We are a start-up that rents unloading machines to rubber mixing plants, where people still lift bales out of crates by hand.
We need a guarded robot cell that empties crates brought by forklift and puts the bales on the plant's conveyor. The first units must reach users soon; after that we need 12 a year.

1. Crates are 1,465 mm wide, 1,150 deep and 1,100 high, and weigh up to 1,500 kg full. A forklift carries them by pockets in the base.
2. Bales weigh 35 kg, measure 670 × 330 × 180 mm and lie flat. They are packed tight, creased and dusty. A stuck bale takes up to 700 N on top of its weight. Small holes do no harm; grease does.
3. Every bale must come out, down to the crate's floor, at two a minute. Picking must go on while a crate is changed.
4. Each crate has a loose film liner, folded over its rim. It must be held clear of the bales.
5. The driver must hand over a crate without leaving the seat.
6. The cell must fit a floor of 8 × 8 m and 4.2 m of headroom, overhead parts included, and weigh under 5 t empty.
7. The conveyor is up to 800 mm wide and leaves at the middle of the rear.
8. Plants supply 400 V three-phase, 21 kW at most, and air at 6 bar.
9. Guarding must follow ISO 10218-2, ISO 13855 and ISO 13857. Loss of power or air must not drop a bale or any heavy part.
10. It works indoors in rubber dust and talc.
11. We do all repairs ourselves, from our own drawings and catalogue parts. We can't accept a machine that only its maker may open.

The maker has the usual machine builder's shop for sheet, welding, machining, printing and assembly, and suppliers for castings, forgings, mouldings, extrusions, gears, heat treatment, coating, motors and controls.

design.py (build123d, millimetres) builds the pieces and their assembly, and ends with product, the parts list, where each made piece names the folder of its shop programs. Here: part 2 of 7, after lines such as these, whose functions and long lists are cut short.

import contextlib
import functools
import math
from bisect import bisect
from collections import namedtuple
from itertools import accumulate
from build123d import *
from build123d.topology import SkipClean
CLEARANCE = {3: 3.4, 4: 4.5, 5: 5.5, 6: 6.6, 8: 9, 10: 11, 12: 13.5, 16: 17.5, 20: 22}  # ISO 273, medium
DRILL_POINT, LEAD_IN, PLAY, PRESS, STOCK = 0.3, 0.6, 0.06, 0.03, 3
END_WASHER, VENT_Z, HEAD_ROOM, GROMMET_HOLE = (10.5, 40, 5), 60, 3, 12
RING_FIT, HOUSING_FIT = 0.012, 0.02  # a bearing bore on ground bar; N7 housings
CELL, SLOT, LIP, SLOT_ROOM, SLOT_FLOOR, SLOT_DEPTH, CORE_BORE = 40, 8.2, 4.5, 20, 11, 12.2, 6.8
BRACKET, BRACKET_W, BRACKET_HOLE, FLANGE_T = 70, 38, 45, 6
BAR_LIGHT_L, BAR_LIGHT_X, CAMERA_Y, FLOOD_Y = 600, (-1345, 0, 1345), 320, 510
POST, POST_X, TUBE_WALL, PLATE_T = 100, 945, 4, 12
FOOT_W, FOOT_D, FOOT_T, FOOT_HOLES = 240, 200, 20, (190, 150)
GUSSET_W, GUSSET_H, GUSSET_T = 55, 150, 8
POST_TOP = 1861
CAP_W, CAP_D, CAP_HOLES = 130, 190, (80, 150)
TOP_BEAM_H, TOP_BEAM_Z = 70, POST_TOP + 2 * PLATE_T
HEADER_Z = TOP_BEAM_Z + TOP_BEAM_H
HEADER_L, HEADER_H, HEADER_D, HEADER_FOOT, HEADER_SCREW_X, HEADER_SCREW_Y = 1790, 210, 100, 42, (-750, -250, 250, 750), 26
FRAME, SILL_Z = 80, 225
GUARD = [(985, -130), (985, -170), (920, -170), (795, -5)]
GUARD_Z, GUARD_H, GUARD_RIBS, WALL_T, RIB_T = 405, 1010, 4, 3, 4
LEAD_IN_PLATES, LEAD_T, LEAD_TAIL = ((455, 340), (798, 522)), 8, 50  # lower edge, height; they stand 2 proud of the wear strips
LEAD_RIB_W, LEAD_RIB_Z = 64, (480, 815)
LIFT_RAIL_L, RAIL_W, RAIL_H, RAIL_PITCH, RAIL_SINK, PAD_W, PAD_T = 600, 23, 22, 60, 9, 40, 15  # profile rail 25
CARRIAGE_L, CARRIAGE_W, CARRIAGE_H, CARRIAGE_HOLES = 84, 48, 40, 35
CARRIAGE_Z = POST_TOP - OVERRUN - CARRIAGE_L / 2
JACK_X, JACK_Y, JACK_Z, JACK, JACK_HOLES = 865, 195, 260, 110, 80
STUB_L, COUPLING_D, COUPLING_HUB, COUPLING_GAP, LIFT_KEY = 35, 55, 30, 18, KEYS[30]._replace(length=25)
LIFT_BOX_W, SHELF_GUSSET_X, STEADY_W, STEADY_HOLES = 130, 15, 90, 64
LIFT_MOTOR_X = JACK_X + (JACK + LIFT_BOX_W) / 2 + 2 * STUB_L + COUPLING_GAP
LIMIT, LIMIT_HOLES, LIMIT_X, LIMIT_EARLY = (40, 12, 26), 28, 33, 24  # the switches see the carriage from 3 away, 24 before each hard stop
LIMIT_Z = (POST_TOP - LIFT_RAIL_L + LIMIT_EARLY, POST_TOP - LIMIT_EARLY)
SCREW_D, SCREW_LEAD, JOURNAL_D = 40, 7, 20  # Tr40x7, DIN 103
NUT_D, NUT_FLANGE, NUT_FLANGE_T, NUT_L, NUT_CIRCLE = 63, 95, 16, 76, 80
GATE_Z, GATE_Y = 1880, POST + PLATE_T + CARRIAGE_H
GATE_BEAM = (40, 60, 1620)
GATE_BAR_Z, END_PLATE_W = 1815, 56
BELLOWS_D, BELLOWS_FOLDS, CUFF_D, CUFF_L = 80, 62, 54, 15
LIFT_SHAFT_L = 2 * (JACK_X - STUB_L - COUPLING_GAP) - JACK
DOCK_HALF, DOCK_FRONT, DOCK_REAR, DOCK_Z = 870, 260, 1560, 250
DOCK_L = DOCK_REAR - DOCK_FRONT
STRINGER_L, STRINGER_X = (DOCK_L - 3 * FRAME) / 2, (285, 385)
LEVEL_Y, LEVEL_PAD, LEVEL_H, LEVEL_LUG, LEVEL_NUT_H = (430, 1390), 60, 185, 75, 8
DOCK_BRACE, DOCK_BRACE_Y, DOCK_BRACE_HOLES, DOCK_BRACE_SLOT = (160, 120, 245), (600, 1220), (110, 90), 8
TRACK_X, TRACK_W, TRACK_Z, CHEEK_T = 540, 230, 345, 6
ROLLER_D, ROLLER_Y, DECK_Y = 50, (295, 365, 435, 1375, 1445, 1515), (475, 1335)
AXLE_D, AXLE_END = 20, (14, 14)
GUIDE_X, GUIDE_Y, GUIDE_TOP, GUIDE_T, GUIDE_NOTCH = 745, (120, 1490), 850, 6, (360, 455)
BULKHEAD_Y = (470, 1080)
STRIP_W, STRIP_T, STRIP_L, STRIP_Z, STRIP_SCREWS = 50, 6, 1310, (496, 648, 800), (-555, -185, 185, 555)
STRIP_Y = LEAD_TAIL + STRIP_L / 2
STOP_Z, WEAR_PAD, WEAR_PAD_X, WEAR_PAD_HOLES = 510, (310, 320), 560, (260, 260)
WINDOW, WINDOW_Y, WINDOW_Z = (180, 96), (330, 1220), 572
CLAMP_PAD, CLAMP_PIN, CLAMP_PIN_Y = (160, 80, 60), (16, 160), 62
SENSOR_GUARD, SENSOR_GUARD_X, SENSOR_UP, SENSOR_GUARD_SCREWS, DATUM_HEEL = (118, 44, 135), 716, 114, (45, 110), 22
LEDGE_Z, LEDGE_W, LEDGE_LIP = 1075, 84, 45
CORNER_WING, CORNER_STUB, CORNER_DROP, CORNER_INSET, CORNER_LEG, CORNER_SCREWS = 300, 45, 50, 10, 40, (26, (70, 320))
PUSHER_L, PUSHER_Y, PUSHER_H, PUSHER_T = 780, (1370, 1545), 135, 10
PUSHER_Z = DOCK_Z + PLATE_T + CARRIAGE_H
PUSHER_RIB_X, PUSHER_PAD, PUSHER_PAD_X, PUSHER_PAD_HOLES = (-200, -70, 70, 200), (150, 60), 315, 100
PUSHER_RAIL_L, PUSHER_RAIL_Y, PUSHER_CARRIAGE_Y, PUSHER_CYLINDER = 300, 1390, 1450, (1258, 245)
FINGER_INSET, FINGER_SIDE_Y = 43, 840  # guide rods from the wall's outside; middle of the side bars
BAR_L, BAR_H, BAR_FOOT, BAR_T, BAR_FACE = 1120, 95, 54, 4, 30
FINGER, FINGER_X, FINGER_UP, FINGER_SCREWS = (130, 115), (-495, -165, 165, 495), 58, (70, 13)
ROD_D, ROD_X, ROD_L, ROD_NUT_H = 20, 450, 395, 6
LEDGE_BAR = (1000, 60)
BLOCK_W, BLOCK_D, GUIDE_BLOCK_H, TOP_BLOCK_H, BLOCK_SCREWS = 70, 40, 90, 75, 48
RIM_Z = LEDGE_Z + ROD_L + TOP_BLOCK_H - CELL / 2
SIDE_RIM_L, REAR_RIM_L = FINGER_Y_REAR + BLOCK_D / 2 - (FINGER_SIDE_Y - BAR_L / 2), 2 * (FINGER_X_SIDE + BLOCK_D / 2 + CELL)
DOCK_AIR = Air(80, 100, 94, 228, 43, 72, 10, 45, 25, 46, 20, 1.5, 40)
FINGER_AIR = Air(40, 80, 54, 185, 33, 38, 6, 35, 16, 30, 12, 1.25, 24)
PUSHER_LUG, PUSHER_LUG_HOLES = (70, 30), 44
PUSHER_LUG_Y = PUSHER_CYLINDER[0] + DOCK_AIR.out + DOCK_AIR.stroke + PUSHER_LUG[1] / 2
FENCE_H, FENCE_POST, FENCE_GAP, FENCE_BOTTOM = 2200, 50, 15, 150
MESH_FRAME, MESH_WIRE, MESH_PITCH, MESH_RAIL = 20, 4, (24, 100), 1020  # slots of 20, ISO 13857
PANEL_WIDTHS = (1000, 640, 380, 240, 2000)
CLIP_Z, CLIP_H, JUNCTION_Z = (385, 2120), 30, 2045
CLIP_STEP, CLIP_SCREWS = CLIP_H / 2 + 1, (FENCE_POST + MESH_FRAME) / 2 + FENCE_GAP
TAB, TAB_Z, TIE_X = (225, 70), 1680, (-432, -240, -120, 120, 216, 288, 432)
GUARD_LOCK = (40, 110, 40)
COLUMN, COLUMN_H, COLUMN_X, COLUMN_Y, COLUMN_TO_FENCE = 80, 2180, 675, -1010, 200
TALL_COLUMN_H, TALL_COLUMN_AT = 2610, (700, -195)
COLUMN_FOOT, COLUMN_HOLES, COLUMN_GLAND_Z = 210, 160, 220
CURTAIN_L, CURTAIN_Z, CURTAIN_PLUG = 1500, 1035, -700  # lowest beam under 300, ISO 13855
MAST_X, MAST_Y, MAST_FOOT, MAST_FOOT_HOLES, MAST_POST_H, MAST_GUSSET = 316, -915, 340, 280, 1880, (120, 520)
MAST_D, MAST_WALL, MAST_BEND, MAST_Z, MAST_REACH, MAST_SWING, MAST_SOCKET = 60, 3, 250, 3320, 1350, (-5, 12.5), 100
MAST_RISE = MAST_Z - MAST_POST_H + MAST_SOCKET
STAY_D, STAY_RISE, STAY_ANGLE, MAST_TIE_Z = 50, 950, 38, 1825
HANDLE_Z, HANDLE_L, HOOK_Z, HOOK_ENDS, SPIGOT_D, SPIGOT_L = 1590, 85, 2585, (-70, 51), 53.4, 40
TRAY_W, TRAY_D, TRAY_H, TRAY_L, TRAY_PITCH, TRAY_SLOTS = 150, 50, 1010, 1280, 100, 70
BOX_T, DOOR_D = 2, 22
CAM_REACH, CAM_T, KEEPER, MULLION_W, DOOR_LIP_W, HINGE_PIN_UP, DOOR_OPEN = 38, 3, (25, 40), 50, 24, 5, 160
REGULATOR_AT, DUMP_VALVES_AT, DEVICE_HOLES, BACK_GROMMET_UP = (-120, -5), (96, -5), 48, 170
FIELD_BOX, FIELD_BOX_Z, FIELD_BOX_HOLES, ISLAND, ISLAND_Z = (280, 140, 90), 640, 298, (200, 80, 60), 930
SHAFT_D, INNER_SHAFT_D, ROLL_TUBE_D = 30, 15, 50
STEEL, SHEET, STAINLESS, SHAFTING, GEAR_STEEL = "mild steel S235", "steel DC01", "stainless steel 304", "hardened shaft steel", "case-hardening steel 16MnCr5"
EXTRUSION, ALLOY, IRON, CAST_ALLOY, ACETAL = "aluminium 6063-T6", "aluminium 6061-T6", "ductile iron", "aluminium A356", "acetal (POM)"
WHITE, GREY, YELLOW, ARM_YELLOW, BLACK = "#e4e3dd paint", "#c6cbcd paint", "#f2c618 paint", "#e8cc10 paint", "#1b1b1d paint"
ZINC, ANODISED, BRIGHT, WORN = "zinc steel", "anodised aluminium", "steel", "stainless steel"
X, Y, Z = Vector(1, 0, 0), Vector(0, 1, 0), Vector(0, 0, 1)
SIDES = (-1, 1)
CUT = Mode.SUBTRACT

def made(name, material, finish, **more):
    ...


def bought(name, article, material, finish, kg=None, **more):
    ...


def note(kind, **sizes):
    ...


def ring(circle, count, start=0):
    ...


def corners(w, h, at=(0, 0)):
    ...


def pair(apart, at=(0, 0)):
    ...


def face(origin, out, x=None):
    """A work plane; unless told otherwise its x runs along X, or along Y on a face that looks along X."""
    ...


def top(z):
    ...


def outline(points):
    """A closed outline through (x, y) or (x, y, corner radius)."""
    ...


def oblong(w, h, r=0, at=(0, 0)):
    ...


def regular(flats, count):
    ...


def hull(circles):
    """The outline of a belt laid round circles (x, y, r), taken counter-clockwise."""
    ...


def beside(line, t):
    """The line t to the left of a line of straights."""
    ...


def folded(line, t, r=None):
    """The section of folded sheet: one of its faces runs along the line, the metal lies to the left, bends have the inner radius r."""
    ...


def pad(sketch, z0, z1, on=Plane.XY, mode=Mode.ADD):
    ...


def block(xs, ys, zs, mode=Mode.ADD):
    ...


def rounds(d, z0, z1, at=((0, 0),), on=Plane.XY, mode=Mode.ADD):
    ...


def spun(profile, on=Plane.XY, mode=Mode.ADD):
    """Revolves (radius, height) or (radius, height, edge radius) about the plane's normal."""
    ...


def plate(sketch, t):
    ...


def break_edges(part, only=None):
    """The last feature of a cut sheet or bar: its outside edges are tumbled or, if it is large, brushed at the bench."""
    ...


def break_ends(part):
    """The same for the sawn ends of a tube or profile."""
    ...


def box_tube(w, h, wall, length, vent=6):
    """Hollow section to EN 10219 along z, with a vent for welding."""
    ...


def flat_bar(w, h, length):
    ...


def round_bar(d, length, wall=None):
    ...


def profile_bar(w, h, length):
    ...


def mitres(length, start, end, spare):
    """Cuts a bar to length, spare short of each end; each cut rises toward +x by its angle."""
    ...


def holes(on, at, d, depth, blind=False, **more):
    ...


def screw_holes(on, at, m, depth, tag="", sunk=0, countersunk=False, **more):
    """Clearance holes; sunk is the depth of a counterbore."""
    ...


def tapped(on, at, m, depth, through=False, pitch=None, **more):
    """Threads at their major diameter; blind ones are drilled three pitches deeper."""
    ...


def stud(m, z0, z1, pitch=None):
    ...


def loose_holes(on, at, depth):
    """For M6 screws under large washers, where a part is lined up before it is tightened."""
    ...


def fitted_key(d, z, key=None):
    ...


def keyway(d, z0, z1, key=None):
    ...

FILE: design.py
@bought("Bar light", "LED bar light 24 V 20 W, 600 long", "aluminium", "white plastic", 0.9)
def make_bar_light():
    with BuildPart() as p:
        pad(oblong(BAR_LIGHT_L, 36, 3), 0, FLANGE_T)
        pad(outline([(-18, 0), (18, 0), (18, 45, 14), (-18, 45, 14)]), 35 - BAR_LIGHT_L / 2, BAR_LIGHT_L / 2 - 35, Plane.YZ)
        screw_holes(top(FLANGE_T), pair(BAR_LIGHT_L - 30), 8, FLANGE_T)
    return p.part


# ================================================================ bay entrance
def anchor_plate(w, d, t, spots, m):
    with BuildPart() as p:
        plate(oblong(w, d, 10), t)
        screw_holes(top(t), spots, m, t)
        break_edges(p.part)
    return p.part


def gusset(w, h, t=GUSSET_T):
    with BuildPart() as p:
        plate(outline([(10, 0), (w, 0), (w, 12), (12, h), (0, h), (0, 10)]), t)
        break_edges(p.part)
    return p.part


@made("Post foot", STEEL, WHITE)
def make_post_foot():
    return anchor_plate(FOOT_W, FOOT_D, FOOT_T, corners(*FOOT_HOLES), 16)


@made("Post gusset", STEEL, WHITE)
def make_post_gusset():
    return gusset(GUSSET_W + 10, GUSSET_H - 20)


@made("Bay post", STEEL, WHITE)
def make_bay_post():
    with BuildPart() as p:
        box_tube(POST, POST, TUBE_WALL, POST_TOP - FOOT_T)
        tapped(face((LIMIT_X, POST / 2, -FOOT_T), Y, Z), [h for z in LIMIT_Z for h in pair(LIMIT_HOLES, (z, 0))], 4, TUBE_WALL, through=True)
    return p.part


@made("Post cap", STEEL, WHITE)
def make_post_cap():
    with BuildPart() as p:
        plate(oblong(CAP_W, CAP_D, 6), PLATE_T)
        tapped(top(PLATE_T), corners(*CAP_HOLES), 12, PLATE_T, through=True)
    return p.part


@made("Beam flange", STEEL, WHITE)
def make_beam_flange():
    with BuildPart() as p:
        plate(oblong(CAP_W, CAP_D, 6), PLATE_T)
        screw_holes(top(PLATE_T), corners(*CAP_HOLES), 12, PLATE_T)
    return p.part


@made("Top beam", STEEL, WHITE)
def make_top_beam():
    length = 2 * POST_X + POST
    with BuildPart() as p:
        box_tube(POST, TOP_BEAM_H, TUBE_WALL, length)
        tapped(face((HEADER_SCREW_Y - POST / 2, TOP_BEAM_H / 2, length / 2), Y, Z), [(x, 0) for x in HEADER_SCREW_X], 4, TUBE_WALL, through=True)
        break_ends(p.part)
    return p.part


@made("Header", SHEET, WHITE)
def make_header():
    with BuildPart() as p:
        pad(folded([(HEADER_D, HEADER_H), (0, HEADER_H), (0, 0), (HEADER_FOOT, 0)], BOX_T), -HEADER_L / 2, HEADER_L / 2, Plane.YZ)
        screw_holes(top(BOX_T), [(x, HEADER_SCREW_Y) for x in HEADER_SCREW_X], 4, BOX_T)
        break_edges(p.part)
    return p.part


@made("Sill", STEEL, WHITE)
def make_sill():
    with BuildPart() as p:
        box_tube(FRAME, FRAME, TUBE_WALL, 2 * POST_X - POST)
    return p.part


GUARD_LINE = [(x - POST_X, y) for x, y in GUARD[::-1]]


@made("Post guard", STEEL, WHITE)
def make_post_guard():
    with BuildPart() as p:
        pad(folded(GUARD_LINE, WALL_T), -GUARD_H / 2, GUARD_H / 2)
        break_edges(p.part)
    return p.part


@made("Guard rib", STEEL, WHITE)
def make_guard_rib():
    tip, nose, corner, _ = beside(GUARD_LINE, WALL_T)
    with BuildPart() as p:
        plate(outline([tip, (*nose, 8), (*corner, 8), (corner[0], 0), (-POST / 2, 0)]), RIB_T)
    return p.part


LEAD_LINE = [(-LEAD_T, LEAD_TAIL - 2), (-LEAD_T, -LEAD_T), (GUARD[-1][0] + 2 - GUIDE_X, 6 - GUIDE_Y[0])]


def lead_in(height):
    """Starts behind the post guard and ends on the face of the guide wall, so that no edge looks at the crate."""
    with BuildPart() as p:
        pad(folded(LEAD_LINE, LEAD_T), -height / 2, height / 2)
        break_edges(p.part)
    return p.part


@made("Lead rib", STEEL, WHITE)
def make_lead_rib():
    knee, tip = (Vector(spot) for spot in beside(LEAD_LINE, LEAD_T)[1:])
    start, end = knee + (tip - knee) * ((GUIDE_T - knee.X) / (tip - knee).X), BULKHEAD_Y[0] - RIB_T - GUIDE_Y[0]
    with BuildPart() as p:
        plate(outline([(GUIDE_T, end), (start.X, start.Y), (tip.X, tip.Y), (GUIDE_T + LEAD_RIB_W, tip.Y), (GUIDE_T + LEAD_RIB_W, end)]), GUSSET_T)
        break_edges(p.part)
    return p.part


@made("Lower lead plate", STEEL, WHITE)
def make_lower_lead_plate():
    return lead_in(LEAD_IN_PLATES[0][1])


@made("Upper lead plate", STEEL, WHITE)
def make_upper_lead_plate():
    return lead_in(LEAD_IN_PLATES[1][1])


# ================================================================ lifting gate
def rail_holes(length):
    count = length // RAIL_PITCH
    return [(RAIL_PITCH * (k - (count - 1) / 2), 0) for k in range(count)]


def rail_pad(length):
    """The rail's seat and its reference shoulder are milled once the bar is welded to its tube."""
    level = PLATE_T - PAD_T / 2
    with BuildPart() as p:
        flat_bar(PAD_W, PAD_T, length)
        block((-PAD_W / 2, RAIL_W / 2), (level, PAD_T / 2), (0, length), CUT)
        note("rail seat", shoulder=RAIL_W / 2, depth=PAD_T - PLATE_T)
        tapped(face((0, level, length / 2), Y, Z), rail_holes(length), 6, PLATE_T, through=True)
        break_edges(p.part)
    return p.part


def rail_section(play=0):
    half = [(RAIL_W / 2, 0), (RAIL_W / 2, 7), (8.3, 10), (8.3, 13), (RAIL_W / 2, 16), (RAIL_W / 2, RAIL_H + play)]
    return outline([(y + play, z) for y, z in half] + [(-y - play, z) for y, z in half[::-1]])


def profile_rail(length):
    with BuildPart() as p:
        pad(rail_section(), -length / 2, length / 2, Plane.YZ)
        screw_holes(top(RAIL_H), rail_holes(length), 6, RAIL_H, sunk=RAIL_SINK)
    return p.part


GUIDEWAY = "profile rail and carriage 25, standard, 26.5 kN"


@made("Lift pad", STEEL, WHITE)
def make_lift_pad():
    return rail_pad(LIFT_RAIL_L)


@bought("Lift rail", GUIDEWAY, "bearing steel", BRIGHT)
def make_lift_rail():
    return profile_rail(LIFT_RAIL_L)


@bought("Carriage", GUIDEWAY, "bearing steel", "blackened steel", 0.5)
def make_carriage():
    with BuildPart() as p:
        pad(oblong(CARRIAGE_L, CARRIAGE_W, 2), 5.5, CARRIAGE_H)
        pad(rail_section(PLAY / 2), -CARRIAGE_L, CARRIAGE_L, Plane.YZ, CUT)
        tapped(top(CARRIAGE_H), corners(CARRIAGE_HOLES, CARRIAGE_HOLES), 6, 10)
    return p.part


@made("Lift stop", STEEL, WHITE)
def make_lift_stop():
    with BuildPart() as p:
        plate(oblong(CARRIAGE_W, CARRIAGE_W), PLATE_T)
    return p.part


@bought("Limit switch", "inductive proximity switch 24 V, 40 x 26 x 12, range 6", "PBT", "grey plastic", 0.04)
def make_limit_switch():
    with BuildPart() as p:
        pad(oblong(*LIMIT[:2], 1), 0, LIMIT[2])
        screw_holes(top(LIMIT[2]), pair(LIMIT_HOLES), 4, LIMIT[2])
    return p.part


def shelf(end, **seats):
    with BuildPart() as p:
        plate(outline([(-60, POST - JACK_Y, 6), (end, POST - JACK_Y, 6), (end, 58, 6), (-60, 58, 6)]), PLATE_T)
        for tag, x in seats.items():
            screw_holes(face((0, 0, 0), -Z), corners(JACK_HOLES, JACK_HOLES, (x, 0)), 10, PLATE_T, tag)
        break_edges(p.part)
    return p.part


@made("Jack shelf", STEEL, WHITE)
def make_jack_shelf():
    return shelf(POST_X + POST / 2 - JACK_X, jack=0)


@made("Motor shelf", STEEL, WHITE)
def make_motor_shelf():
    return shelf(LIFT_MOTOR_X + LIFT_BOX_W / 2 - JACK_X, jack=0, motor=LIFT_MOTOR_X - JACK_X)


SCREW_JACK = "screw jack: bevel gearbox 1:1, lead screw Tr40x7, bronze nut with safety nut, bellows with cuff clips"
LIFT_DRIVE = "bevel gear motor 400 V 1.1 kW, 5.6:1, 257 rpm, 40 N m, brake 10 N m, encoder"
NUT_Z = GATE_Z - JACK_Z


def gearbox_shaft_room(length):
    rounds(50, -length / 2, length / 2, on=Plane.YZ, mode=CUT)
    for s in SIDES:
        rounds(70, s * (30 - PLAY), s * (45 + PLAY), on=Plane.YZ, mode=CUT)


@bought("Jack case", SCREW_JACK, "cast iron", WHITE, 7)
def make_jack_case():
    with BuildPart() as p:
        pad(oblong(JACK, JACK, 8), -JACK / 2, JACK / 2)
        rounds(CUFF_D, JACK / 2, JACK / 2 + CUFF_L)
        gearbox_shaft_room(JACK)
        rounds(SCREW_D + PLAY, 0, JACK, mode=CUT)
        tapped(face((0, 0, -JACK / 2), -Z), corners(JACK_HOLES, JACK_HOLES), 10, 16)
    return p.part


def gearbox_shaft(length, ends):
    with BuildPart() as p:
        rounds(50 - PLAY, -length / 2, length / 2)
        for s in SIDES:
            rounds(70 - PLAY, s * 30, s * 45)  # its bearings
        for s in ends:
            rounds(SHAFT_D, 0, s * (length / 2 + STUB_L))
            fitted_key(SHAFT_D, s * (length / 2 + STUB_L - COUPLING_HUB / 2), LIFT_KEY)
    return p.part


@bought("Jaw coupling", "elastic jaw coupling 55 x 78, keyed hubs bored 30 N7, 60 N m, takes 0.9 degrees", "steel", BRIGHT, 0.9)
def make_jaw_coupling():
    half = COUPLING_GAP / 2 + COUPLING_HUB
    with BuildPart() as p:
        rounds(COUPLING_D - 3, -COUPLING_GAP / 2, COUPLING_GAP / 2)  # hubs, jaws and spider are drawn as one
        for s in SIDES:
            rounds(COUPLING_D, s * COUPLING_GAP / 2, s * half)
            rounds(SHAFT_D - HOUSING_FIT, s * COUPLING_GAP / 2, s * half, mode=CUT)
            keyway(SHAFT_D, s * COUPLING_GAP / 2, s * half)
    return p.part


@bought("Jack input", SCREW_JACK, "steel", BRIGHT)
def make_jack_input():
    return gearbox_shaft(JACK, SIDES)


@bought("End jack input", SCREW_JACK, "steel", BRIGHT)
def make_end_jack_input():
    return gearbox_shaft(JACK, [-1])


@bought("Lift screw", SCREW_JACK, "steel C45", BRIGHT)
def make_lift_screw():
    shoulder = HEADER_Z - JACK_Z - 2
    with BuildPart() as p:
        rounds(SCREW_D, 25.1, shoulder)
        rounds(JOURNAL_D - PLAY, shoulder, shoulder + 30)
    return p.part


@bought("Lift nut", SCREW_JACK, "bronze", "bronze")
def make_lift_nut():
    with BuildPart() as p:
        rounds(NUT_FLANGE, -NUT_FLANGE_T, 0)
        rounds(NUT_D, 0, NUT_L - NUT_FLANGE_T)
        rounds(CUFF_D, -NUT_FLANGE_T - CUFF_L, 0)
        rounds(SCREW_D + PLAY, -NUT_L, NUT_L, mode=CUT)
        tapped(top(0), ring(NUT_CIRCLE, 4, 45), 8, NUT_FLANGE_T, through=True)
    return p.part


@bought("Bellows", SCREW_JACK, "fabric", "black fabric", 0.6)
def make_bellows():
    length, inner = NUT_Z - NUT_FLANGE_T - JACK / 2, CUFF_D / 2
    with BuildPart() as p:
        folds = [(BELLOWS_D / 2 - 1 if k % 2 else inner, CUFF_L + (length - 2 * CUFF_L) * k / (2 * BELLOWS_FOLDS)) for k in range(2 * BELLOWS_FOLDS + 1)]
        cloth = [(inner, 0), *folds, (inner, length)]
        spun(cloth + [(r + 1, z) for r, z in cloth[::-1]])
    return p.part


@bought("Lift motor", LIFT_DRIVE, "aluminium", "dark grey paint", 24)
def make_lift_motor():
    with BuildPart() as p:
        pad(oblong(LIFT_BOX_W, JACK, 8), -JACK / 2, JACK / 2)
        spun([(0, 50), (50, 50), (50, 66), (69, 66), (69, 340, 18), (0, 340)], face((0, 0, 0), Y))
        pad(oblong(80, 90, 6, (0, 170)), 50, 110)
        gearbox_shaft_room(LIFT_BOX_W)
        tapped(face((0, 0, -JACK / 2), -Z), corners(JACK_HOLES, JACK_HOLES), 10, 16)
    return p.part


@bought("Lift motor output", LIFT_DRIVE, "steel", BRIGHT)
def make_lift_motor_output():
    return gearbox_shaft(LIFT_BOX_W, [1])


@made("Lift shaft", SHAFTING, BRIGHT)
def make_lift_shaft():
    with BuildPart() as p:
        keyed_shaft(SHAFT_D, LIFT_SHAFT_L, (COUPLING_HUB / 2, LIFT_SHAFT_L - COUPLING_HUB / 2), edge=GROUND_EDGE, key=LIFT_KEY)
    return p.part


@made("Screw steady", STEEL, WHITE)
def make_screw_steady():
    side = [(28, 55 - JACK_Y), (28, -50, 10), (STEADY_W / 2, -25, 10), (STEADY_W / 2, 30, 20)]  # the neck leaves room for a driver at the beam's screws
    with BuildPart() as p:
        plate(outline(side + [(-x, *rest) for x, *rest in side[::-1]]), PLATE_T)
        holes(top(PLATE_T), [(0, 0)], JOURNAL_D + 8, PLATE_T)
        tapped(top(PLATE_T), pair(STEADY_HOLES), 6, PLATE_T, through=True)
    return p.part


@bought("Steady bush", "self-aligning two-bolt flange bush, bore 20, sintered bronze", "bronze", "bronze")
def make_steady_bush():
    with BuildPart() as p:
        pad(hull([(-STEADY_HOLES / 2, 0, 11), (0, 0, 22), (STEADY_HOLES / 2, 0, 11), (0, 0, 22)]), 0, FLANGE_T)
        rounds(40, FLANGE_T, 14)
        rounds(JOURNAL_D, 0, 14, mode=CUT)
        loose_holes(top(FLANGE_T), pair(STEADY_HOLES), FLANGE_T)
    return p.part


def sleeve(bore, d, length):
    with BuildPart() as p:
        spun([(bore / 2, 0), (d / 2 - 0.3, 0), (d / 2, 0.3), (d / 2, length - 0.3), (d / 2 - 0.3, length), (bore / 2, length)])
    return p.part


@made("Nut plate", STEEL, GREY)
def make_nut_plate():
    far, near = POST_X - JACK_X + END_PLATE_W / 2, GATE_Y - JACK_Y
    with BuildPart() as p:
        plate(outline([(-110, near, 6), (far, near), (far, 52, 6), (-110, 52, 6)]), PLATE_T)
        rounds(NUT_D + 1, 0, PLATE_T, mode=CUT)
        screw_holes(top(PLATE_T), ring(NUT_CIRCLE, 4, 45), 8, PLATE_T)
    return p.part


@made("Gate end plate", STEEL, GREY)
def make_gate_end_plate():
    half, up = END_PLATE_W / 2, GATE_Z - CARRIAGE_Z
    with BuildPart() as p:
        plate(outline([(-half, -32, 6), (half, -32, 6), (half, up), (-half, up)]), PLATE_T)
        loose_holes(top(PLATE_T), corners(CARRIAGE_HOLES, CARRIAGE_HOLES), PLATE_T)
    return p.part


@made("Gate beam", STEEL, GREY)
def make_gate_beam():
    with BuildPart() as p:
        box_tube(*GATE_BEAM[:2], WALL_T, GATE_BEAM[2])
        break_ends(p.part)
    return p.part


@bought("Photo sensor", "photoelectric sensor 24 V, M12 plug", "ABS", "grey plastic", 0.08)
def make_photo_sensor():
    with BuildPart() as p:
        pad(oblong(BLOCK_W, 28, 3), 0, 24)
        rounds(14, 24, 27)
        tapped(face((0, 0, 0), -Z), pair(BLOCK_SCREWS), 6, 14)
    return p.part


# ================================================================ crate dock
@made("Dock side tube", STEEL, WHITE)
def make_dock_side_tube():
    with BuildPart() as p:
        box_tube(FRAME, FRAME, TUBE_WALL, DOCK_L)
        holes(face((0, FRAME / 2, 0), Y, Z), [(y - DOCK_FRONT, 0) for y in LEVEL_Y], 20, TUBE_WALL)  # room for the feet's spindles
        break_ends(p.part)
    return p.part


@made("Dock cross tube", STEEL, WHITE)
def make_dock_cross_tube():
    with BuildPart() as p:
        box_tube(FRAME, FRAME, TUBE_WALL, 2 * (DOCK_HALF - FRAME))
        break_ends(p.part)
    return p.part


@made("Dock stringer", STEEL, WHITE)
def make_dock_stringer():
    with BuildPart() as p:
        box_tube(FRAME, FRAME, TUBE_WALL, STRINGER_L)
        break_ends(p.part)
    return p.part


@made("Foot boss", STEEL, WHITE)
def make_foot_boss():
    with BuildPart() as p:
        flat_bar(LEVEL_PAD, LEVEL_PAD, FOOT_T)
        tapped(top(FOOT_T), [(0, 0)], 16, FOOT_T, through=True)
    return p.part


@made("Dock brace", STEEL, WHITE)
def make_dock_brace():
    """Takes the blows of loading to the floor, past the feet's spindles; its slot leaves the dock free to be levelled."""
    (w, foot, high), (apart, out), level = DOCK_BRACE, DOCK_BRACE_HOLES, DOCK_Z - FRAME / 2
    inside = face((0, -PLATE_T, level), -Y)
    with BuildPart() as p:
        pad(folded([(-foot, 0), (0, 0), (0, high)], PLATE_T, 16), -w / 2, w / 2, Plane.YZ)
        screw_holes(top(PLATE_T), pair(apart, (0, -out)), 12, PLATE_T, "foot")
        screw_holes(inside, [(0, 0)], 16, PLATE_T)
        pad(hull([(0, s * DOCK_BRACE_SLOT, CLEARANCE[16] / 2 + 0.1) for s in SIDES]), -PLATE_T, 0, inside, CUT)
    return p.part


def cheek_plate():
    high = TRACK_Z - DOCK_Z - 2
    plate(outline([(0, 0), (DOCK_L, 0), (DOCK_L, high), (0, high, 10)]), CHEEK_T)


@made("Track cheek", STEEL, WHITE)
def make_track_cheek():
    with BuildPart() as p:
        cheek_plate()
        for y in ROLLER_Y:
            pad(oblong(AXLE_END[0] + 0.4, ROLLER_D, at=(y - DOCK_FRONT, TRACK_Z - DOCK_Z - AXLE_END[1] / 2)), 0, CHEEK_T, mode=CUT)
        break_edges(p.part)
    return p.part


@made("Inner cheek", STEEL, WHITE)
def make_inner_cheek():
    with BuildPart() as p:
        cheek_plate()
        screw_holes(top(CHEEK_T), [(y - DOCK_FRONT, TRACK_Z - DOCK_Z - ROLLER_D / 2) for y in ROLLER_Y], 10, CHEEK_T)
        break_edges(p.part)
    return p.part


@made("Track deck", STEEL, WHITE)
def make_track_deck():
    with BuildPart() as p:
        plate(oblong(TRACK_W - 2 * CHEEK_T, DECK_Y[1] - DECK_Y[0]), CHEEK_T)
        break_edges(p.part)
    return p.part


ROLLER = "conveyor roller 50 x 210 on sealed ball bearings, axle 20 tapped M10 at one end and with milled flats at the other, 3 kN"


@bought("Roller axle", ROLLER, "steel", ZINC)
def make_roller_axle():
    half = TRACK_W / 2 - CHEEK_T
    with BuildPart() as p:
        rounds(AXLE_D, -half, half - 0.5)
        pad(oblong(*AXLE_END), 0, TRACK_W / 2)
        tapped(face((0, 0, -half), -Z), [(0, 0)], 10, 22)
    return p.part


@bought("Roller", ROLLER, "steel", ZINC, 0.9)
def make_roller():
    half = TRACK_W / 2 - CHEEK_T - 4
    with BuildPart() as p:
        spun([((AXLE_D + PLAY) / 2, -half), (ROLLER_D / 2, -half, 3), (ROLLER_D / 2, half, 3), ((AXLE_D + PLAY) / 2, half)])
    return p.part


WALL_H = LEDGE_Z - DOCK_Z + FRAME / 2


def cylinder_holes(on, at, depth, tag=""):
    """Collar hole and screw holes for the front of an ISO 15552 cylinder of 80 bore."""
    rounds(DOCK_AIR.collar + 3, -depth, 0, [at], on, CUT)
    screw_holes(on, corners(DOCK_AIR.holes, DOCK_AIR.holes, at), DOCK_AIR.m, depth, tag)


def ledge_wall(x0, x1):
    """A wall along x with its outside at y = 0, under a ledge at z = 0 that carries a finger bar."""
    pad(folded([(0, -WALL_H), (0, 0), (-LEDGE_W, 0), (-LEDGE_W, -LEDGE_LIP)], WALL_T), x0, x1, Plane.YZ)
    ledge_holes(face((0, -FINGER_INSET, -WALL_T), -Z), WALL_T)


def ledge_holes(under, t):
    screw_holes(under, corners(FINGER_AIR.holes, FINGER_AIR.holes), FINGER_AIR.m, t, "cylinder")
    screw_holes(under, pair(2 * ROD_X), 8, t, "rods")


@made("Ledge bar", STEEL, WHITE)
def make_ledge_bar():
    with BuildPart() as p:
        plate(oblong(*LEDGE_BAR, 4), PLATE_T)
        ledge_holes(top(PLATE_T), PLATE_T)
        break_edges(p.part)
    return p.part


@made("Left wall", STEEL, WHITE)
def make_left_wall():
    with BuildPart() as p:
        ledge_wall(DOCK_FRONT - FINGER_SIDE_Y, DOCK_REAR - FINGER_SIDE_Y)
        break_edges(p.part)
    return p.part


@made("Right wall", STEEL, WHITE)
def make_right_wall():
    with BuildPart() as p:
        ledge_wall(FINGER_SIDE_Y - DOCK_REAR, FINGER_SIDE_Y - DOCK_FRONT)
        for y in WINDOW_Y:
            cylinder_holes(face((0, -WALL_T, 0), -Y), (FINGER_SIDE_Y - y, WINDOW_Z - LEDGE_Z), WALL_T, "clamps")
            holes(face((0, -WALL_T, 0), -Y), [(FINGER_SIDE_Y - y - CLAMP_PIN_Y, WINDOW_Z - LEDGE_Z)], CLAMP_PIN[0] + 4, WALL_T)
        break_edges(p.part)
    return p.part


@made("Rear wall", STEEL, WHITE)
def make_rear_wall():
    half = DOCK_HALF + WALL_T
    with BuildPart() as p:
        ledge_wall(-half, half)
        screw_holes(face((0, -WALL_T, ISLAND_Z - LEDGE_Z), -Y), pair(DEVICE_HOLES), 4, WALL_T, "island")
        for s in SIDES:
            block((s * (half - LEDGE_W - 1), s * half), (-LEDGE_W, -WALL_T), (-LEDGE_LIP, 0), CUT)
            block((s * (half - LEDGE_W - 1), s * half), (-WALL_T, 0), (-3 * WALL_T, 0), CUT)
        break_edges(p.part)
    return p.part


CORNER_SCREEN_H = RIM_Z - CELL / 2 - LEDGE_Z - 1


@made("Corner screen", STEEL, WHITE)
def make_corner_screen():
    high, (inset, levels) = CORNER_SCREEN_H, CORNER_SCREWS
    with BuildPart() as p:
        plate(outline([(-CORNER_WING, 0), (-RIB_T - 1, 0), (-RIB_T - 1, high), (-CORNER_STUB, high), (-CORNER_STUB, high - CORNER_DROP), (-CORNER_WING, high - CORNER_DROP)]), RIB_T)
        tapped(top(RIB_T), [(-RIB_T - inset, z) for z in levels], 6, RIB_T, through=True)
        break_edges(p.part)
    return p.part


@made("Corner angle", STEEL, WHITE)
def make_corner_angle():
    inset, levels = CORNER_SCREWS
    with BuildPart() as p:
        pad(folded([(0, -CORNER_LEG), (0, 0), (-CORNER_LEG, 0)], WALL_T), 10, CORNER_SCREEN_H)
        for leg in (face((-inset, -WALL_T, 0), -Y, Z), face((-WALL_T, -inset, 0), -X, Z)):
            screw_holes(leg, [(z, 0) for z in levels], 6, WALL_T)
        break_edges(p.part)
    return p.part


def guide_wall(s):
    """The wall that leads the crate in, on the left (-1) or right (1); its origin is the front of its face, on the frame."""
    length, high, back = GUIDE_Y[1] - GUIDE_Y[0], GUIDE_TOP - DOCK_Z, s * (DOCK_HALF - GUIDE_X)
    with BuildPart() as p:
        pad(folded([(back, high), (0, high), (0, 0)][::s], GUIDE_T), -length, 0, Plane.XZ)
        block((0, back), (0, GUIDE_NOTCH[0] - GUIDE_Y[0]), (0, GUIDE_NOTCH[1] - DOCK_Z), CUT)
        block((0, back), (0, DOCK_FRONT - GUIDE_Y[0]), (high - 3 * GUIDE_T, high), CUT)
        tapped(face((0, 0, 0), X * -s), [(STRIP_Y + y, s * (DOCK_Z - z)) for y in STRIP_SCREWS for z in STRIP_Z], 6, GUIDE_T, through=True)
        for y in WINDOW_Y if s > 0 else ():
            pad(oblong(*WINDOW, 4, (y - GUIDE_Y[0], WINDOW_Z - DOCK_Z)), 0, GUIDE_T, Plane.YZ, CUT)
        break_edges(p.part)
    return p.part


@made("Left guide wall", STEEL, WHITE)
def make_left_guide_wall():
    return guide_wall(-1)


@made("Right guide wall", STEEL, WHITE)
def make_right_guide_wall():
    return guide_wall(1)


@made("Wall bulkhead", STEEL, WHITE)
def make_wall_bulkhead():
    wide, high = DOCK_HALF - GUIDE_X - GUIDE_T, GUIDE_TOP - GUIDE_T - DOCK_Z
    with BuildPart() as p:
        plate(outline([(-wide / 2, 0), (wide / 2, 0), (wide / 2, high, 10), (-wide / 2, high, 10)]), RIB_T)
        break_edges(p.part)
    return p.part


def wear_plate(size, spots):
    with BuildPart() as p:
        plate(oblong(*size, 3), STRIP_T)
        screw_holes(top(STRIP_T), spots, 6, STRIP_T, countersunk=True)
        break_edges(p.part)
    return p.part


@made("Wear strip", STAINLESS, WORN)
def make_wear_strip():
    return wear_plate((STRIP_L, STRIP_W), [(x, 0) for x in STRIP_SCREWS])


@made("Stop pad", STAINLESS, WORN)
def make_stop_pad():
    return wear_plate(WEAR_PAD, corners(*WEAR_PAD_HOLES))


@made("Pusher pad", STAINLESS, WORN)
def make_pusher_pad():
    return wear_plate(PUSHER_PAD, pair(PUSHER_PAD_HOLES))


@made("Stop beam", STEEL, WHITE)
def make_stop_beam():
    half, deep = (GUIDE_TOP - STOP_Z) / 2, DOCK_REAR - GUIDE_Y[1]
    with BuildPart() as p:
        pad(folded([(deep, half), (0, half), (0, -half), (deep, -half)], GUIDE_T), -GUIDE_X - GUIDE_T, GUIDE_X + GUIDE_T, Plane.YZ)
        tapped(Plane.XZ, [h for s in SIDES for h in corners(*WEAR_PAD_HOLES, (s * WEAR_PAD_X, 0))], 6, GUIDE_T, through=True)
        break_edges(p.part)
    return p.part


@made("Sensor guard", STEEL, WHITE)
def make_sensor_guard():
    w, deep, high = SENSOR_GUARD
    with BuildPart() as p:
        pad(folded([(deep - 2, high), (0, high), (0, 6)], WALL_T), -w / 2, w / 2, Plane.YZ)
        screw_holes(Plane.XZ, pair(BLOCK_SCREWS, (0, SENSOR_UP)), 6, WALL_T, "sensor")
        screw_holes(Plane.XZ, [h for z in SENSOR_GUARD_SCREWS for h in pair(w - PLATE_T, (0, z))], 4, WALL_T)
    return p.part


@made("Datum rib", STEEL, WHITE)
def make_datum_rib():
    """The pusher brings the crate forward against its back edge; its heel lies under the crate."""
    _, deep, high = SENSOR_GUARD
    with BuildPart() as p:
        plate(outline([(WALL_T, 0), (deep + DATUM_HEEL, 0), (deep, TRACK_Z - DOCK_Z - 10), (deep, high - WALL_T), (WALL_T, high - WALL_T, 5)]), PLATE_T)
        tapped(face((WALL_T, 0, PLATE_T / 2), -X), [(z, 0) for z in SENSOR_GUARD_SCREWS], 4, 10)
    return p.part


def air_body(c):
    with BuildPart() as p:
        pad(oblong(c.width - 6, c.width - 6, c.width / 6), -c.length, 0)
        for z in (-c.length, -c.cap):
            pad(oblong(c.width, c.width, 6), z, z + c.cap)
            rounds(14, 0, 16, on=face((c.width / 2, 0, z + c.cap / 2), X))  # push-in fitting with flow control
        rounds(c.collar, 0, 0.7 * c.out)
        rounds(c.collar, -c.length, 2 - c.length, mode=CUT)
        rounds(c.bore, c.cap - c.length, -c.cap, mode=CUT)
        rounds(c.rod + PLAY, -c.cap, c.out, mode=CUT)
        tapped(top(0), corners(c.holes, c.holes), c.m, 16)
        tapped(face((0, 0, -c.length), -Z), corners(c.holes, c.holes), c.m, 16)
    return p.part


def air_rod(c):
    with BuildPart() as p:
        rounds(c.bore - PLAY, c.cap - c.length, -c.cap - c.stroke)
        rounds(c.rod, -c.cap - c.stroke, c.out)
        stud(c.thread, c.out, c.out + c.thread_l, c.pitch)
    return p.part


DOCK_CYLINDER = "ISO air cylinder 80 x 100, magnetic piston, two position switches, 3016 N at 6 bar"
FINGER_CYLINDER = "ISO air cylinder 40 x 80, magnetic piston, two position switches, 754 N at 6 bar"


@bought("Dock cylinder", DOCK_CYLINDER, "aluminium", ANODISED, 2.5)
def make_dock_cylinder():
    return air_body(DOCK_AIR)


@bought("Dock cylinder rod", DOCK_CYLINDER, "steel C45", "chrome", 1.1)
def make_dock_cylinder_rod():
    return air_rod(DOCK_AIR)


@bought("Liner cylinder", FINGER_CYLINDER, "aluminium", ANODISED, 0.8)
def make_liner_cylinder():
    return air_body(FINGER_AIR)


@bought("Liner cylinder rod", FINGER_CYLINDER, "steel C45", "chrome", 0.3)
def make_liner_cylinder_rod():
    return air_rod(FINGER_AIR)

@made("Clamp doubler", STEEL, WHITE)
def make_clamp_doubler():
    """Carries the cylinder's thrust to the frame and to the flange of the guide wall."""
    low, high = DOCK_Z - FRAME / 2 - WINDOW_Z, GUIDE_TOP + 10 - WINDOW_Z
    with BuildPart() as p:
        plate(oblong(2 * CLAMP_PIN_Y + 20, high - low, 6, (10, (high + low) / 2)), FOOT_T)
        cylinder_holes(top(FOOT_T), (0, 0), FOOT_T)
        holes(top(FOOT_T), [(CLAMP_PIN_Y, 0)], CLAMP_PIN[0] + 1.5, FOOT_T)
        break_edges(p.part)
    return p.part


@bought("Clamp guide pin", "guide shaft 16 x 160, one end threaded M12", "steel C45", "chrome")
def make_clamp_guide_pin():
    """Keeps the pad square to its window."""
    with BuildPart() as p:
        rounds(CLAMP_PIN[0], 0, CLAMP_PIN[1])
        pad(regular(8, 6), CLAMP_PIN[1] - 8, CLAMP_PIN[1], mode=CUT)
        stud(12, 0, -18)
    return p.part


@made("Clamp pad", ALLOY, "dark grey paint")
def make_clamp_pad():
    length, high, thick = CLAMP_PAD
    with BuildPart() as p:
        flat_bar(thick, high, length)
        tapped(face((thick / 2, 0, length / 2), X), [(0, 0)], DOCK_AIR.thread, DOCK_AIR.thread_l + 3, pitch=DOCK_AIR.pitch)
        tapped(face((thick / 2, 0, length / 2 + CLAMP_PIN_Y), X), [(0, 0)], 12, 22)
    return p.part


@made("Cylinder bridge", STEEL, WHITE)
def make_cylinder_bridge():
    half, low = STRINGER_X[0] - FRAME / 2, DOCK_Z - FRAME - PUSHER_CYLINDER[1]
    with BuildPart() as p:
        plate(outline([(-half, low), (half, low), (half, 52, 10), (-half, 52, 10)]), PLATE_T)
        cylinder_holes(top(PLATE_T), (0, 0), PLATE_T)
        pad(oblong(DOCK_AIR.collar + 3, 60, at=(0, 30)), 0, PLATE_T, mode=CUT)  # the cylinder drops in from above
        break_edges(p.part)
    return p.part


@made("Pusher bed", STEEL, WHITE)
def make_pusher_bed():
    return rail_pad(PUSHER_RAIL_L)


@bought("Pusher rail", GUIDEWAY, "bearing steel", BRIGHT)
def make_pusher_rail():
    return profile_rail(PUSHER_RAIL_L)


@made("Pusher", STEEL, YELLOW)
def make_pusher():
    with BuildPart() as p:
        pad(folded([(PUSHER_Y[0] - PUSHER_Y[1], 0), (0, 0), (0, PUSHER_H)], PUSHER_T, 16), -PUSHER_L / 2, PUSHER_L / 2, Plane.YZ)
        loose_holes(top(PUSHER_T), [h for s in SIDES for h in corners(CARRIAGE_HOLES, CARRIAGE_HOLES, (s * STRINGER_X[0], PUSHER_CARRIAGE_Y - PUSHER_Y[1]))], PUSHER_T)
        screw_holes(top(PUSHER_T), pair(PUSHER_LUG_HOLES, (0, PUSHER_LUG_Y - PUSHER_Y[1])), 10, PUSHER_T, "lug")
        spots = [h for s in SIDES for h in pair(PUSHER_PAD_HOLES, (s * PUSHER_PAD_X, PUSHER_H - PUSHER_PAD[1] / 2))]
        tapped(face((0, -PUSHER_T, 0), -Y), spots, 6, PUSHER_T, through=True)
        break_edges(p.part)
    return p.part


@made("Pusher rib", STEEL, YELLOW)
def make_pusher_rib():
    with BuildPart() as p:
        plate(outline([(18, 0), (100, 0), (100, 6), (20, 28), (0, 28), (0, 18)]), GUSSET_T)  # passes under the crate
    return p.part


@made("Pusher lug", STEEL, YELLOW)
def make_pusher_lug():
    drop = PUSHER_Z - PUSHER_CYLINDER[1]
    with BuildPart() as p:
        flat_bar(*PUSHER_LUG, drop + 30)
        tapped(face((0, PUSHER_LUG[1] / 2, drop), Y), [(0, 0)], DOCK_AIR.thread, PUSHER_LUG[1], through=True, pitch=DOCK_AIR.pitch)
        tapped(face((0, 0, 0), -Z), pair(PUSHER_LUG_HOLES), 10, 18)
    return p.part


# ================================================================ liner fingers
@made("Liner bar", STEEL, GREY)
def make_liner_bar():
    with BuildPart() as p:
        pad(folded([(-BAR_FACE, BAR_H), (-BAR_FACE, 0), (BAR_FOOT - BAR_FACE, 0)], BAR_T), -BAR_L / 2, BAR_L / 2, Plane.YZ)
        holes(top(BAR_T), pair(2 * ROD_X), ROD_D + 2, BAR_T, drilled=True)
        holes(top(BAR_T), [(0, 0)], 12.5, BAR_T, drilled=True)
        screw_holes(top(BAR_T), [h for s in SIDES for h in pair(BLOCK_SCREWS, (s * ROD_X, 0))], 6, BAR_T, drilled=True)
        tapped(face((0, -BAR_FACE, FINGER_UP), -Y), [h for x in FINGER_X for h in pair(FINGER_SCREWS[0], (x, FINGER_SCREWS[1]))], 6, BAR_T, through=True)
        break_edges(p.part)
    return p.part


@made("Liner finger", STEEL, "#c4c0a4 paint")
def make_liner_finger():
    with BuildPart() as p:
        plate(oblong(*FINGER, 5), BAR_T)
        screw_holes(top(BAR_T), pair(FINGER_SCREWS[0], (0, FINGER_SCREWS[1] - FINGER[1] / 2)), 6, BAR_T)
    return p.part


@made("Guide rod", SHAFTING, BRIGHT)
def make_guide_rod():
    with BuildPart() as p:
        round_bar(ROD_D, ROD_L)
        tapped(top(ROD_L), [(0, 0)], 8, 18)
        tapped(face((0, 0, 0), -Z), [(0, 0)], 8, 18)
    return p.part


@made("Guide slider", ACETAL, "black plastic")
def make_guide_slider():
    with BuildPart() as p:
        flat_bar(BLOCK_W, BLOCK_D, GUIDE_BLOCK_H)
        holes(top(GUIDE_BLOCK_H), [(0, 0)], ROD_D + 0.25, GUIDE_BLOCK_H)
        tapped(top(GUIDE_BLOCK_H), pair(BLOCK_SCREWS), 6, 14)
    return p.part


@made("Rim holder", ALLOY, "black anodised aluminium")
def make_rim_holder():
    with BuildPart() as p:
        flat_bar(BLOCK_W, BLOCK_D, TOP_BLOCK_H)
        screw_holes(top(TOP_BLOCK_H), [(0, 0)], 8, TOP_BLOCK_H, "rod", sunk=10)
        screw_holes(face((0, -BLOCK_D / 2, TOP_BLOCK_H - CELL / 2), -Y), [(CELL / 2, 0)], 8, BLOCK_D, sunk=10)
    return p.part


@made("Side rim", EXTRUSION, ANODISED)
def make_side_rim():
    with BuildPart() as p:
        profile_bar(CELL, CELL, SIDE_RIM_L)
        break_ends(p.part)
    return p.part


@made("Rear rim", EXTRUSION, ANODISED)
def make_rear_rim():
    with BuildPart() as p:
        profile_bar(CELL, CELL, REAR_RIM_L)
        break_ends(p.part)
    return p.part


# ================================================================ guards
FENCE_UPRIGHT = "machine guard post 50 x 50 x 2200 with rivet nuts M8 and foot"


def guard_post(more=()):
    """Two clips lie one above the other on its front; that of a panel which branches off lies on a side, under them."""
    front, side = [z + s * CLIP_STEP for z in (*CLIP_Z, *more) for s in SIDES], [z - 3 * CLIP_STEP for z in CLIP_Z]
    with BuildPart() as p:
        pad(oblong(FENCE_POST, FENCE_POST, 3), 60, FENCE_H)
        pad(oblong(FENCE_POST - 4, FENCE_POST - 4, 1), 60, FENCE_H, mode=CUT)
        for out, levels in ((-Y, front), (X, side), (-X, side)):
            wall, spots = face(out * (FENCE_POST / 2), out, Z), [(z, 0) for z in levels]
            rounds(13, -12, 0, spots, wall)
            tapped(wall, spots, 8, 12, through=True)
    return p.part


@bought("Fence post", FENCE_UPRIGHT, "steel", "#ecd41c paint")
def make_fence_post():
    return guard_post()


@bought("Lock post", FENCE_UPRIGHT, "steel", "#ecd41c paint")
def make_lock_post():
    return guard_post([TAB_Z])


@bought("Fence foot", FENCE_UPRIGHT, "aluminium", BLACK)
def make_fence_foot():
    with BuildPart() as p:
        pad(oblong(FENCE_POST + 6, FENCE_POST + 6, 5), 0, 60)
        for way in (X, -X, -Y):
            pad(outline([(20, 0), (92, 0), (92, 14), (56, 14), (52, 38), (20, 58)]), -18, 18, face((0, 0, 0), way.cross(Z), way))
        screw_holes(top(14), pair(152), 10, 14)
    return p.part


def mesh_panel(width):
    """Welded wire in a tube frame with a middle rail and rivet nuts; the wires are square here."""
    high, half, inner = FENCE_H - FENCE_BOTTOM, width / 2, width / 2 - MESH_FRAME
    def gaps(low, up, wires):
        ends = [low, *(w + s * MESH_WIRE / 2 for w in wires if low + 5 < w < up - 5 for s in SIDES), up]
        return list(zip(ends[::2], ends[1::2]))
    uprights = [MESH_PITCH[0] * (k + 0.5) for k in range(-width // MESH_PITCH[0], width // MESH_PITCH[0])]
    levels = range(0, high, MESH_PITCH[1])
    rows = gaps(MESH_FRAME, MESH_RAIL - MESH_FRAME / 2, levels) + gaps(MESH_RAIL + MESH_FRAME / 2, high - MESH_FRAME, levels)
    openings = [Wire.make_polygon([(a, c), (a, d), (b, d), (b, c)]) for a, b in gaps(-inner, inner, uprights) for c, d in rows]
    whole = oblong(2 * inner + 4, high - MESH_FRAME, at=(0, high / 2))
    nuts = [(s * (half - MESH_FRAME / 2), z - FENCE_BOTTOM + k * CLIP_STEP) for s in SIDES for z, steps in (*((z, (-s, -3)) for z in CLIP_Z), (TAB_Z, SIDES)) for k in steps]
    with BuildPart() as p:
        pad(oblong(width, high, at=(0, high / 2)), -MESH_FRAME, 0)
        block((-inner, inner), (MESH_FRAME, MESH_RAIL - MESH_FRAME / 2), (-MESH_FRAME, 0), CUT)
        block((-inner, inner), (MESH_RAIL + MESH_FRAME / 2, high - MESH_FRAME), (-MESH_FRAME, 0), CUT)
        tapped(top(0), nuts, 8, MESH_FRAME, through=True)
    wires = Solid.extrude(top(-(MESH_FRAME + MESH_WIRE) / 2) * Face(whole.outer_wire(), openings), Z * MESH_WIRE)
    with SkipClean():
        return p.part + wires


@bought("Mesh panel 2000", "machine guard mesh panel 2000 x 2050", "steel", BLACK, 30)
def make_mesh_panel_2000():
    return mesh_panel(PANEL_WIDTHS[4])


@bought("Mesh panel 1000", "machine guard mesh panel 1000 x 2050", "steel", BLACK, 17)
def make_mesh_panel_1000():
    return mesh_panel(PANEL_WIDTHS[0])


@bought("Mesh panel 640", "machine guard mesh panel 640 x 2050", "steel", BLACK, 12)
def make_mesh_panel_640():
    return mesh_panel(PANEL_WIDTHS[1])


@bought("Mesh panel 380", "machine guard mesh panel 380 x 2050", "steel", BLACK, 9)
def make_mesh_panel_380():
    return mesh_panel(PANEL_WIDTHS[2])


@bought("Mesh panel 240", "machine guard mesh panel 240 x 2050", "steel", BLACK, 7)
def make_mesh_panel_240():
    return mesh_panel(PANEL_WIDTHS[3])


@bought("Panel clip", "machine guard panel bracket for post 50, for two screws M8", "steel", ZINC)
def make_panel_clip():
    near, far = -FENCE_POST / 2, FENCE_POST / 2 + FENCE_GAP + MESH_FRAME
    with BuildPart() as p:
        pad(outline([(near, -20), (near, 0), (far, 0), (far, -8), (far + 3, -8), (far + 3, 3, 3), (near - 3, 3, 3), (near - 3, -20)]), -CLIP_H / 2, CLIP_H / 2, Plane.XZ)
        screw_holes(top(3), [(0, 0), (CLIP_SCREWS, 0)], 8, 3)
    return p.part


def tab_holes(z, x, sunk=0):
    screw_holes(top(z), [(x, s * CLIP_STEP) for s in SIDES], 8, z, sunk=sunk)


@made("Fence tab", STEEL, WHITE)
def make_fence_tab():
    with BuildPart() as p:
        plate(oblong(*TAB, at=(TAB[0] / 2, 0)), FLANGE_T)
        tab_holes(FLANGE_T, TAB[0] - MESH_FRAME)
    return p.part


GUARD_HINGE = f"machine guard door hinge 80 x 72, opens {DOOR_OPEN} degrees"


@bought("Guard hinge", GUARD_HINGE, "steel", BLACK)
def make_guard_hinge():
    return hinge_leaf(-1, 2, CLIP_SCREWS / 2)


@bought("Guard hinge leaf", GUARD_HINGE, "steel", BLACK)
def make_guard_hinge_leaf():
    return hinge_leaf(1, 2, CLIP_SCREWS / 2)


@bought("Door interlock", "coded safety switch with magnetic guard lock, 500 N, two safe outputs, 24 V 8 W", "PBT", "#d22c3c plastic", 0.6)
def make_door_interlock():
    w, h, deep = GUARD_LOCK
    with BuildPart() as p:
        pad(oblong(w, h, 4), 0, deep)
        tab_holes(deep, 0, deep - FLANGE_T)
    return p.part


@bought("Interlock target", "coded armature plate on a bracket, for a magnetic guard lock", "steel", ZINC)
def make_interlock_target():
    w, h, deep = GUARD_LOCK
    near, far = (CLIP_SCREWS + s * MESH_FRAME / 2 for s in SIDES)
    with BuildPart() as p:
        pad(outline([(near, 0), (far, 0), (far, deep + 8, 4), (-w / 2, deep + 8), (-w / 2, deep), (near, deep)]), -h / 3, h / 3, Plane.XZ)
        tab_holes(deep + 8, CLIP_SCREWS, deep + 8 - FLANGE_T)
    return p.part


@made("Column foot", STEEL, YELLOW)
def make_column_foot():
    return anchor_plate(COLUMN_FOOT, COLUMN_FOOT, PLATE_T, corners(COLUMN_HOLES, COLUMN_HOLES), 12)


@made("Column gusset", STEEL, YELLOW)
def make_column_gusset():
    return gusset(GUSSET_W, GUSSET_H)


@made("Curtain column", STEEL, YELLOW)
def make_curtain_column():
    with BuildPart() as p:
        box_tube(COLUMN, COLUMN, TUBE_WALL, COLUMN_H)
        tapped(face((COLUMN / 2, 0, CURTAIN_Z), X, Z), pair(CURTAIN_L + 30), 4, TUBE_WALL, through=True)
        holes(face((COLUMN / 2, 0, CURTAIN_Z), X, Z), [(CURTAIN_PLUG, 0)], 20, TUBE_WALL)
        for s in SIDES:
            tapped(face((0, s * COLUMN / 2, COLUMN_GLAND_Z), Y * s), [(0, 0)], 16, TUBE_WALL, through=True, pitch=1.5)
        break_ends(p.part)
    return p.part


@bought("Column gland", "brass cable gland M16x1.5", "brass", "brass")
def make_column_gland():
    with BuildPart() as p:
        pad(regular(20, 6), 0, 6)
        spun([(0, 6), (9, 6), (9, 20, 3), (0, 20)])
        stud(16, 0, -6, 1.5)
        rounds(10, -6, 20, mode=CUT)
    return p.part


@made("Tall column", STEEL, YELLOW)
def make_tall_column():
    with BuildPart() as p:
        box_tube(POST, POST, TUBE_WALL, TALL_COLUMN_H)
        holes(face((0, -POST / 2, TALL_COLUMN_H - VENT_Z), -Y), [(0, 0)], 10, TUBE_WALL)
        break_ends(p.part)
    return p.part


def tube_plug(size):
    with BuildPart() as p:
        pad(oblong(size, size, 2 * TUBE_WALL), 0, 4)
        pad(oblong(size - 2 * TUBE_WALL, size - 2 * TUBE_WALL, TUBE_WALL), -20, 0)
        pad(oblong(size - 14, size - 14, 2), -20, 0, mode=CUT)
    return p.part


@bought("Tube plug 80", "ribbed tube plug 80 x 80", "LDPE", "#f2c618 plastic")
def make_tube_plug_80():
    return tube_plug(COLUMN)


@bought("Tube plug 100", "ribbed tube plug 100 x 100", "LDPE", "#f2c618 plastic")
def make_tube_plug_100():
    return tube_plug(POST)


@bought("Light curtain", "safety light curtain type 4, 1500 high, 24 V 5 W", "aluminium", YELLOW, 2.2)
def make_light_curtain():
    with BuildPart() as p:
        pad(oblong(CURTAIN_L + 60, 30, 3), 0, 4)
        pad(oblong(CURTAIN_L, 30, 3), 4, 24)
        screw_holes(top(4), pair(CURTAIN_L + 30), 4, 4)
        pad(hull([(x, 0, CLEARANCE[4] / 2 + 0.1) for x, _ in pair(6, (CURTAIN_L / 2 + 15, 0))]), 0, 4, mode=CUT)  # the upper hole is slotted
    return p.part


@bought("Signal tower", "signal tower 24 V 6 W, four tiers, on a post plug", "PC", "#dfe3ea plastic", 0.6)
def make_signal_tower():
    with BuildPart() as p:
        pad(oblong(FENCE_POST - 4, FENCE_POST - 4, 1), -30, 0)
        pad(oblong(FENCE_POST, FENCE_POST, 3), 0, 5)
        tiers = [point for z in range(100, 280, 45) for point in ((32, z - 1), (30.5, z), (32, z + 1))]
        spun([(0, 5), (12, 5), (12, 55), (32, 55), *tiers, (32, 280, 8), (0, 280)])
    return p.part


@bought("Junction box", "junction box 90 x 90 with post clip", "ABS", "#b9b9b4 plastic", 0.25)
def make_junction_box():
    with BuildPart() as p:
        pad(oblong(86, 86, 6), 4, 42)
        pad(oblong(90, 90, 6), 42, 52)
        rounds(9, 49, 52, corners(72, 72), mode=CUT)
        rounds(7, 49, 51, corners(72, 72))  # lid screws
        pad(oblong(FENCE_POST + 8, 20), -22, 4)
        pad(oblong(FENCE_POST, 20), -22, 0, mode=CUT)
    return p.part


@bought("Cable tie", "cable tie 200 x 4.8", "PA6", "white plastic", flexible=True)
def make_cable_tie():
    """Lies round the panel's bottom rail and the cable in front of it."""
    size, t = MESH_FRAME, 1.3
    with BuildPart() as p:
        pad(outline([(size + t, -t, t), (size + t, size + t, t), (-size - t, size + t, 9 + t), (-size - t, -t, 9 + t)]), -2.4, 2.4)
        pad(outline([(size, 0), (size, size), (-size, size, 9), (-size, 0, 9)]), -2.4, 2.4, mode=CUT)  # without its head
    return p.part


# ================================================================ pull-cord masts
@made("Mast foot", STEEL, WHITE)
def make_mast_foot():
    return anchor_plate(MAST_FOOT, MAST_FOOT, FOOT_T, corners(MAST_FOOT_HOLES, MAST_FOOT_HOLES), 16)


@made("Mast gusset", STEEL, WHITE)
def make_mast_gusset():
    return gusset(*MAST_GUSSET)


@made("Mast post", STEEL, WHITE)
def make_mast_post():
    with BuildPart() as p:
        box_tube(FRAME, FRAME, TUBE_WALL, MAST_POST_H - FOOT_T, vent=GROMMET_HOLE)
    return p.part


@made("Mast collar", STEEL, WHITE)
def make_mast_collar():
    with BuildPart() as p:
        plate(oblong(FRAME + 14, FRAME + 14, 8), PLATE_T)
        rounds(MAST_D + 0.2, 0, PLATE_T, mode=CUT)
    return p.part


@made("Mast tie", STEEL, WHITE)
def make_mast_tie():
    with BuildPart() as p:
        box_tube(50, POST, TUBE_WALL, 2 * MAST_X - FRAME)
    return p.part


@made("Mast", STEEL, WHITE)
def make_mast():
    with BuildPart() as p:
        with BuildLine(Plane.XZ):
            FilletPolyline((0, 0), (0, MAST_RISE), (MAST_REACH, MAST_RISE), radius=MAST_BEND)
        with BuildSketch():
            Circle(MAST_D / 2)
            Circle(MAST_D / 2 - MAST_WALL, mode=CUT)
        sweep()
        screw_holes(top(MAST_RISE + MAST_D / 2), [(MAST_REACH - SPIGOT_L / 2, 0)], 6, 2 * MAST_WALL)
    return p.part


@made("Mast stay", STEEL, WHITE)
def make_mast_stay():
    length = STAY_RISE / math.cos(math.radians(STAY_ANGLE))
    with BuildPart() as p:
        round_bar(STAY_D, length + 2 * STAY_D, MAST_WALL)
        mitres(length, STAY_ANGLE - 90, STAY_ANGLE, STAY_D)
    return p.part


@bought("Pull switch", "pull-cord switch 24 V with tube spigot", "ABS", "grey plastic", 0.3)
def make_pull_switch():
    with BuildPart() as p:
        rounds(SPIGOT_D, -SPIGOT_L, 0)
        pad(oblong(70, 70, 8), 0, 80)
        tapped(face((0, SPIGOT_D / 2, -SPIGOT_L / 2), Y), [(0, 0)], 6, 16)
    return p.part


@bought("Cord handle", "pull-cord handle with thimble and rope grips", "PP", "black plastic", 0.06)
def make_cord_handle():
    with BuildPart() as p:
        spun([(0, 0), (11, 0, 2), (9, HANDLE_L, 2), (4, HANDLE_L), (4, HANDLE_L + 8), (0, HANDLE_L + 8)])
        pad(hull([(0, HANDLE_L + 20, 14), (0, HANDLE_L + 46, 4)]), -3, 3, Plane.XZ)
        rounds(16, -3, 3, [(0, HANDLE_L + 20)], Plane.XZ, CUT)
    return p.part


@bought("Cord hook", "snap hook 60 with two rope grips", "steel", ZINC)
def make_cord_hook():
    with BuildPart() as p:
        pad(hull([(0, 0, 10), (0, 40, 13)]), -3, 3, Plane.XZ)
        rounds(8, HOOK_ENDS[0], -6)
        for z in (-30, -60):
            pad(oblong(18, 10, 3, (0, z)), -7, 7, Plane.XZ)
        pad(hull([(0, 0, 5), (0, 40, 8)]), -3, 3, Plane.XZ, CUT)
    return p.part


def cable_tray(length):
    pad(folded([(-TRAY_W / 2, TRAY_D), (-TRAY_W / 2, 0), (TRAY_W / 2, 0), (TRAY_W / 2, TRAY_D)], BOX_T), 0, length)
    levels = range(TRAY_PITCH + 30, length - TRAY_PITCH // 2, TRAY_PITCH)
    rounds(10, -BOX_T, 0, [(0, z) for z in levels], Plane.XZ, CUT)
    slots = [hull([(x, z - 20, 4), (x, z + 20, 4)]) for x, _ in pair(TRAY_SLOTS) for z in levels]
    extrude([Plane.XZ * slot for slot in slots], BOX_T, dir=Y, mode=CUT)
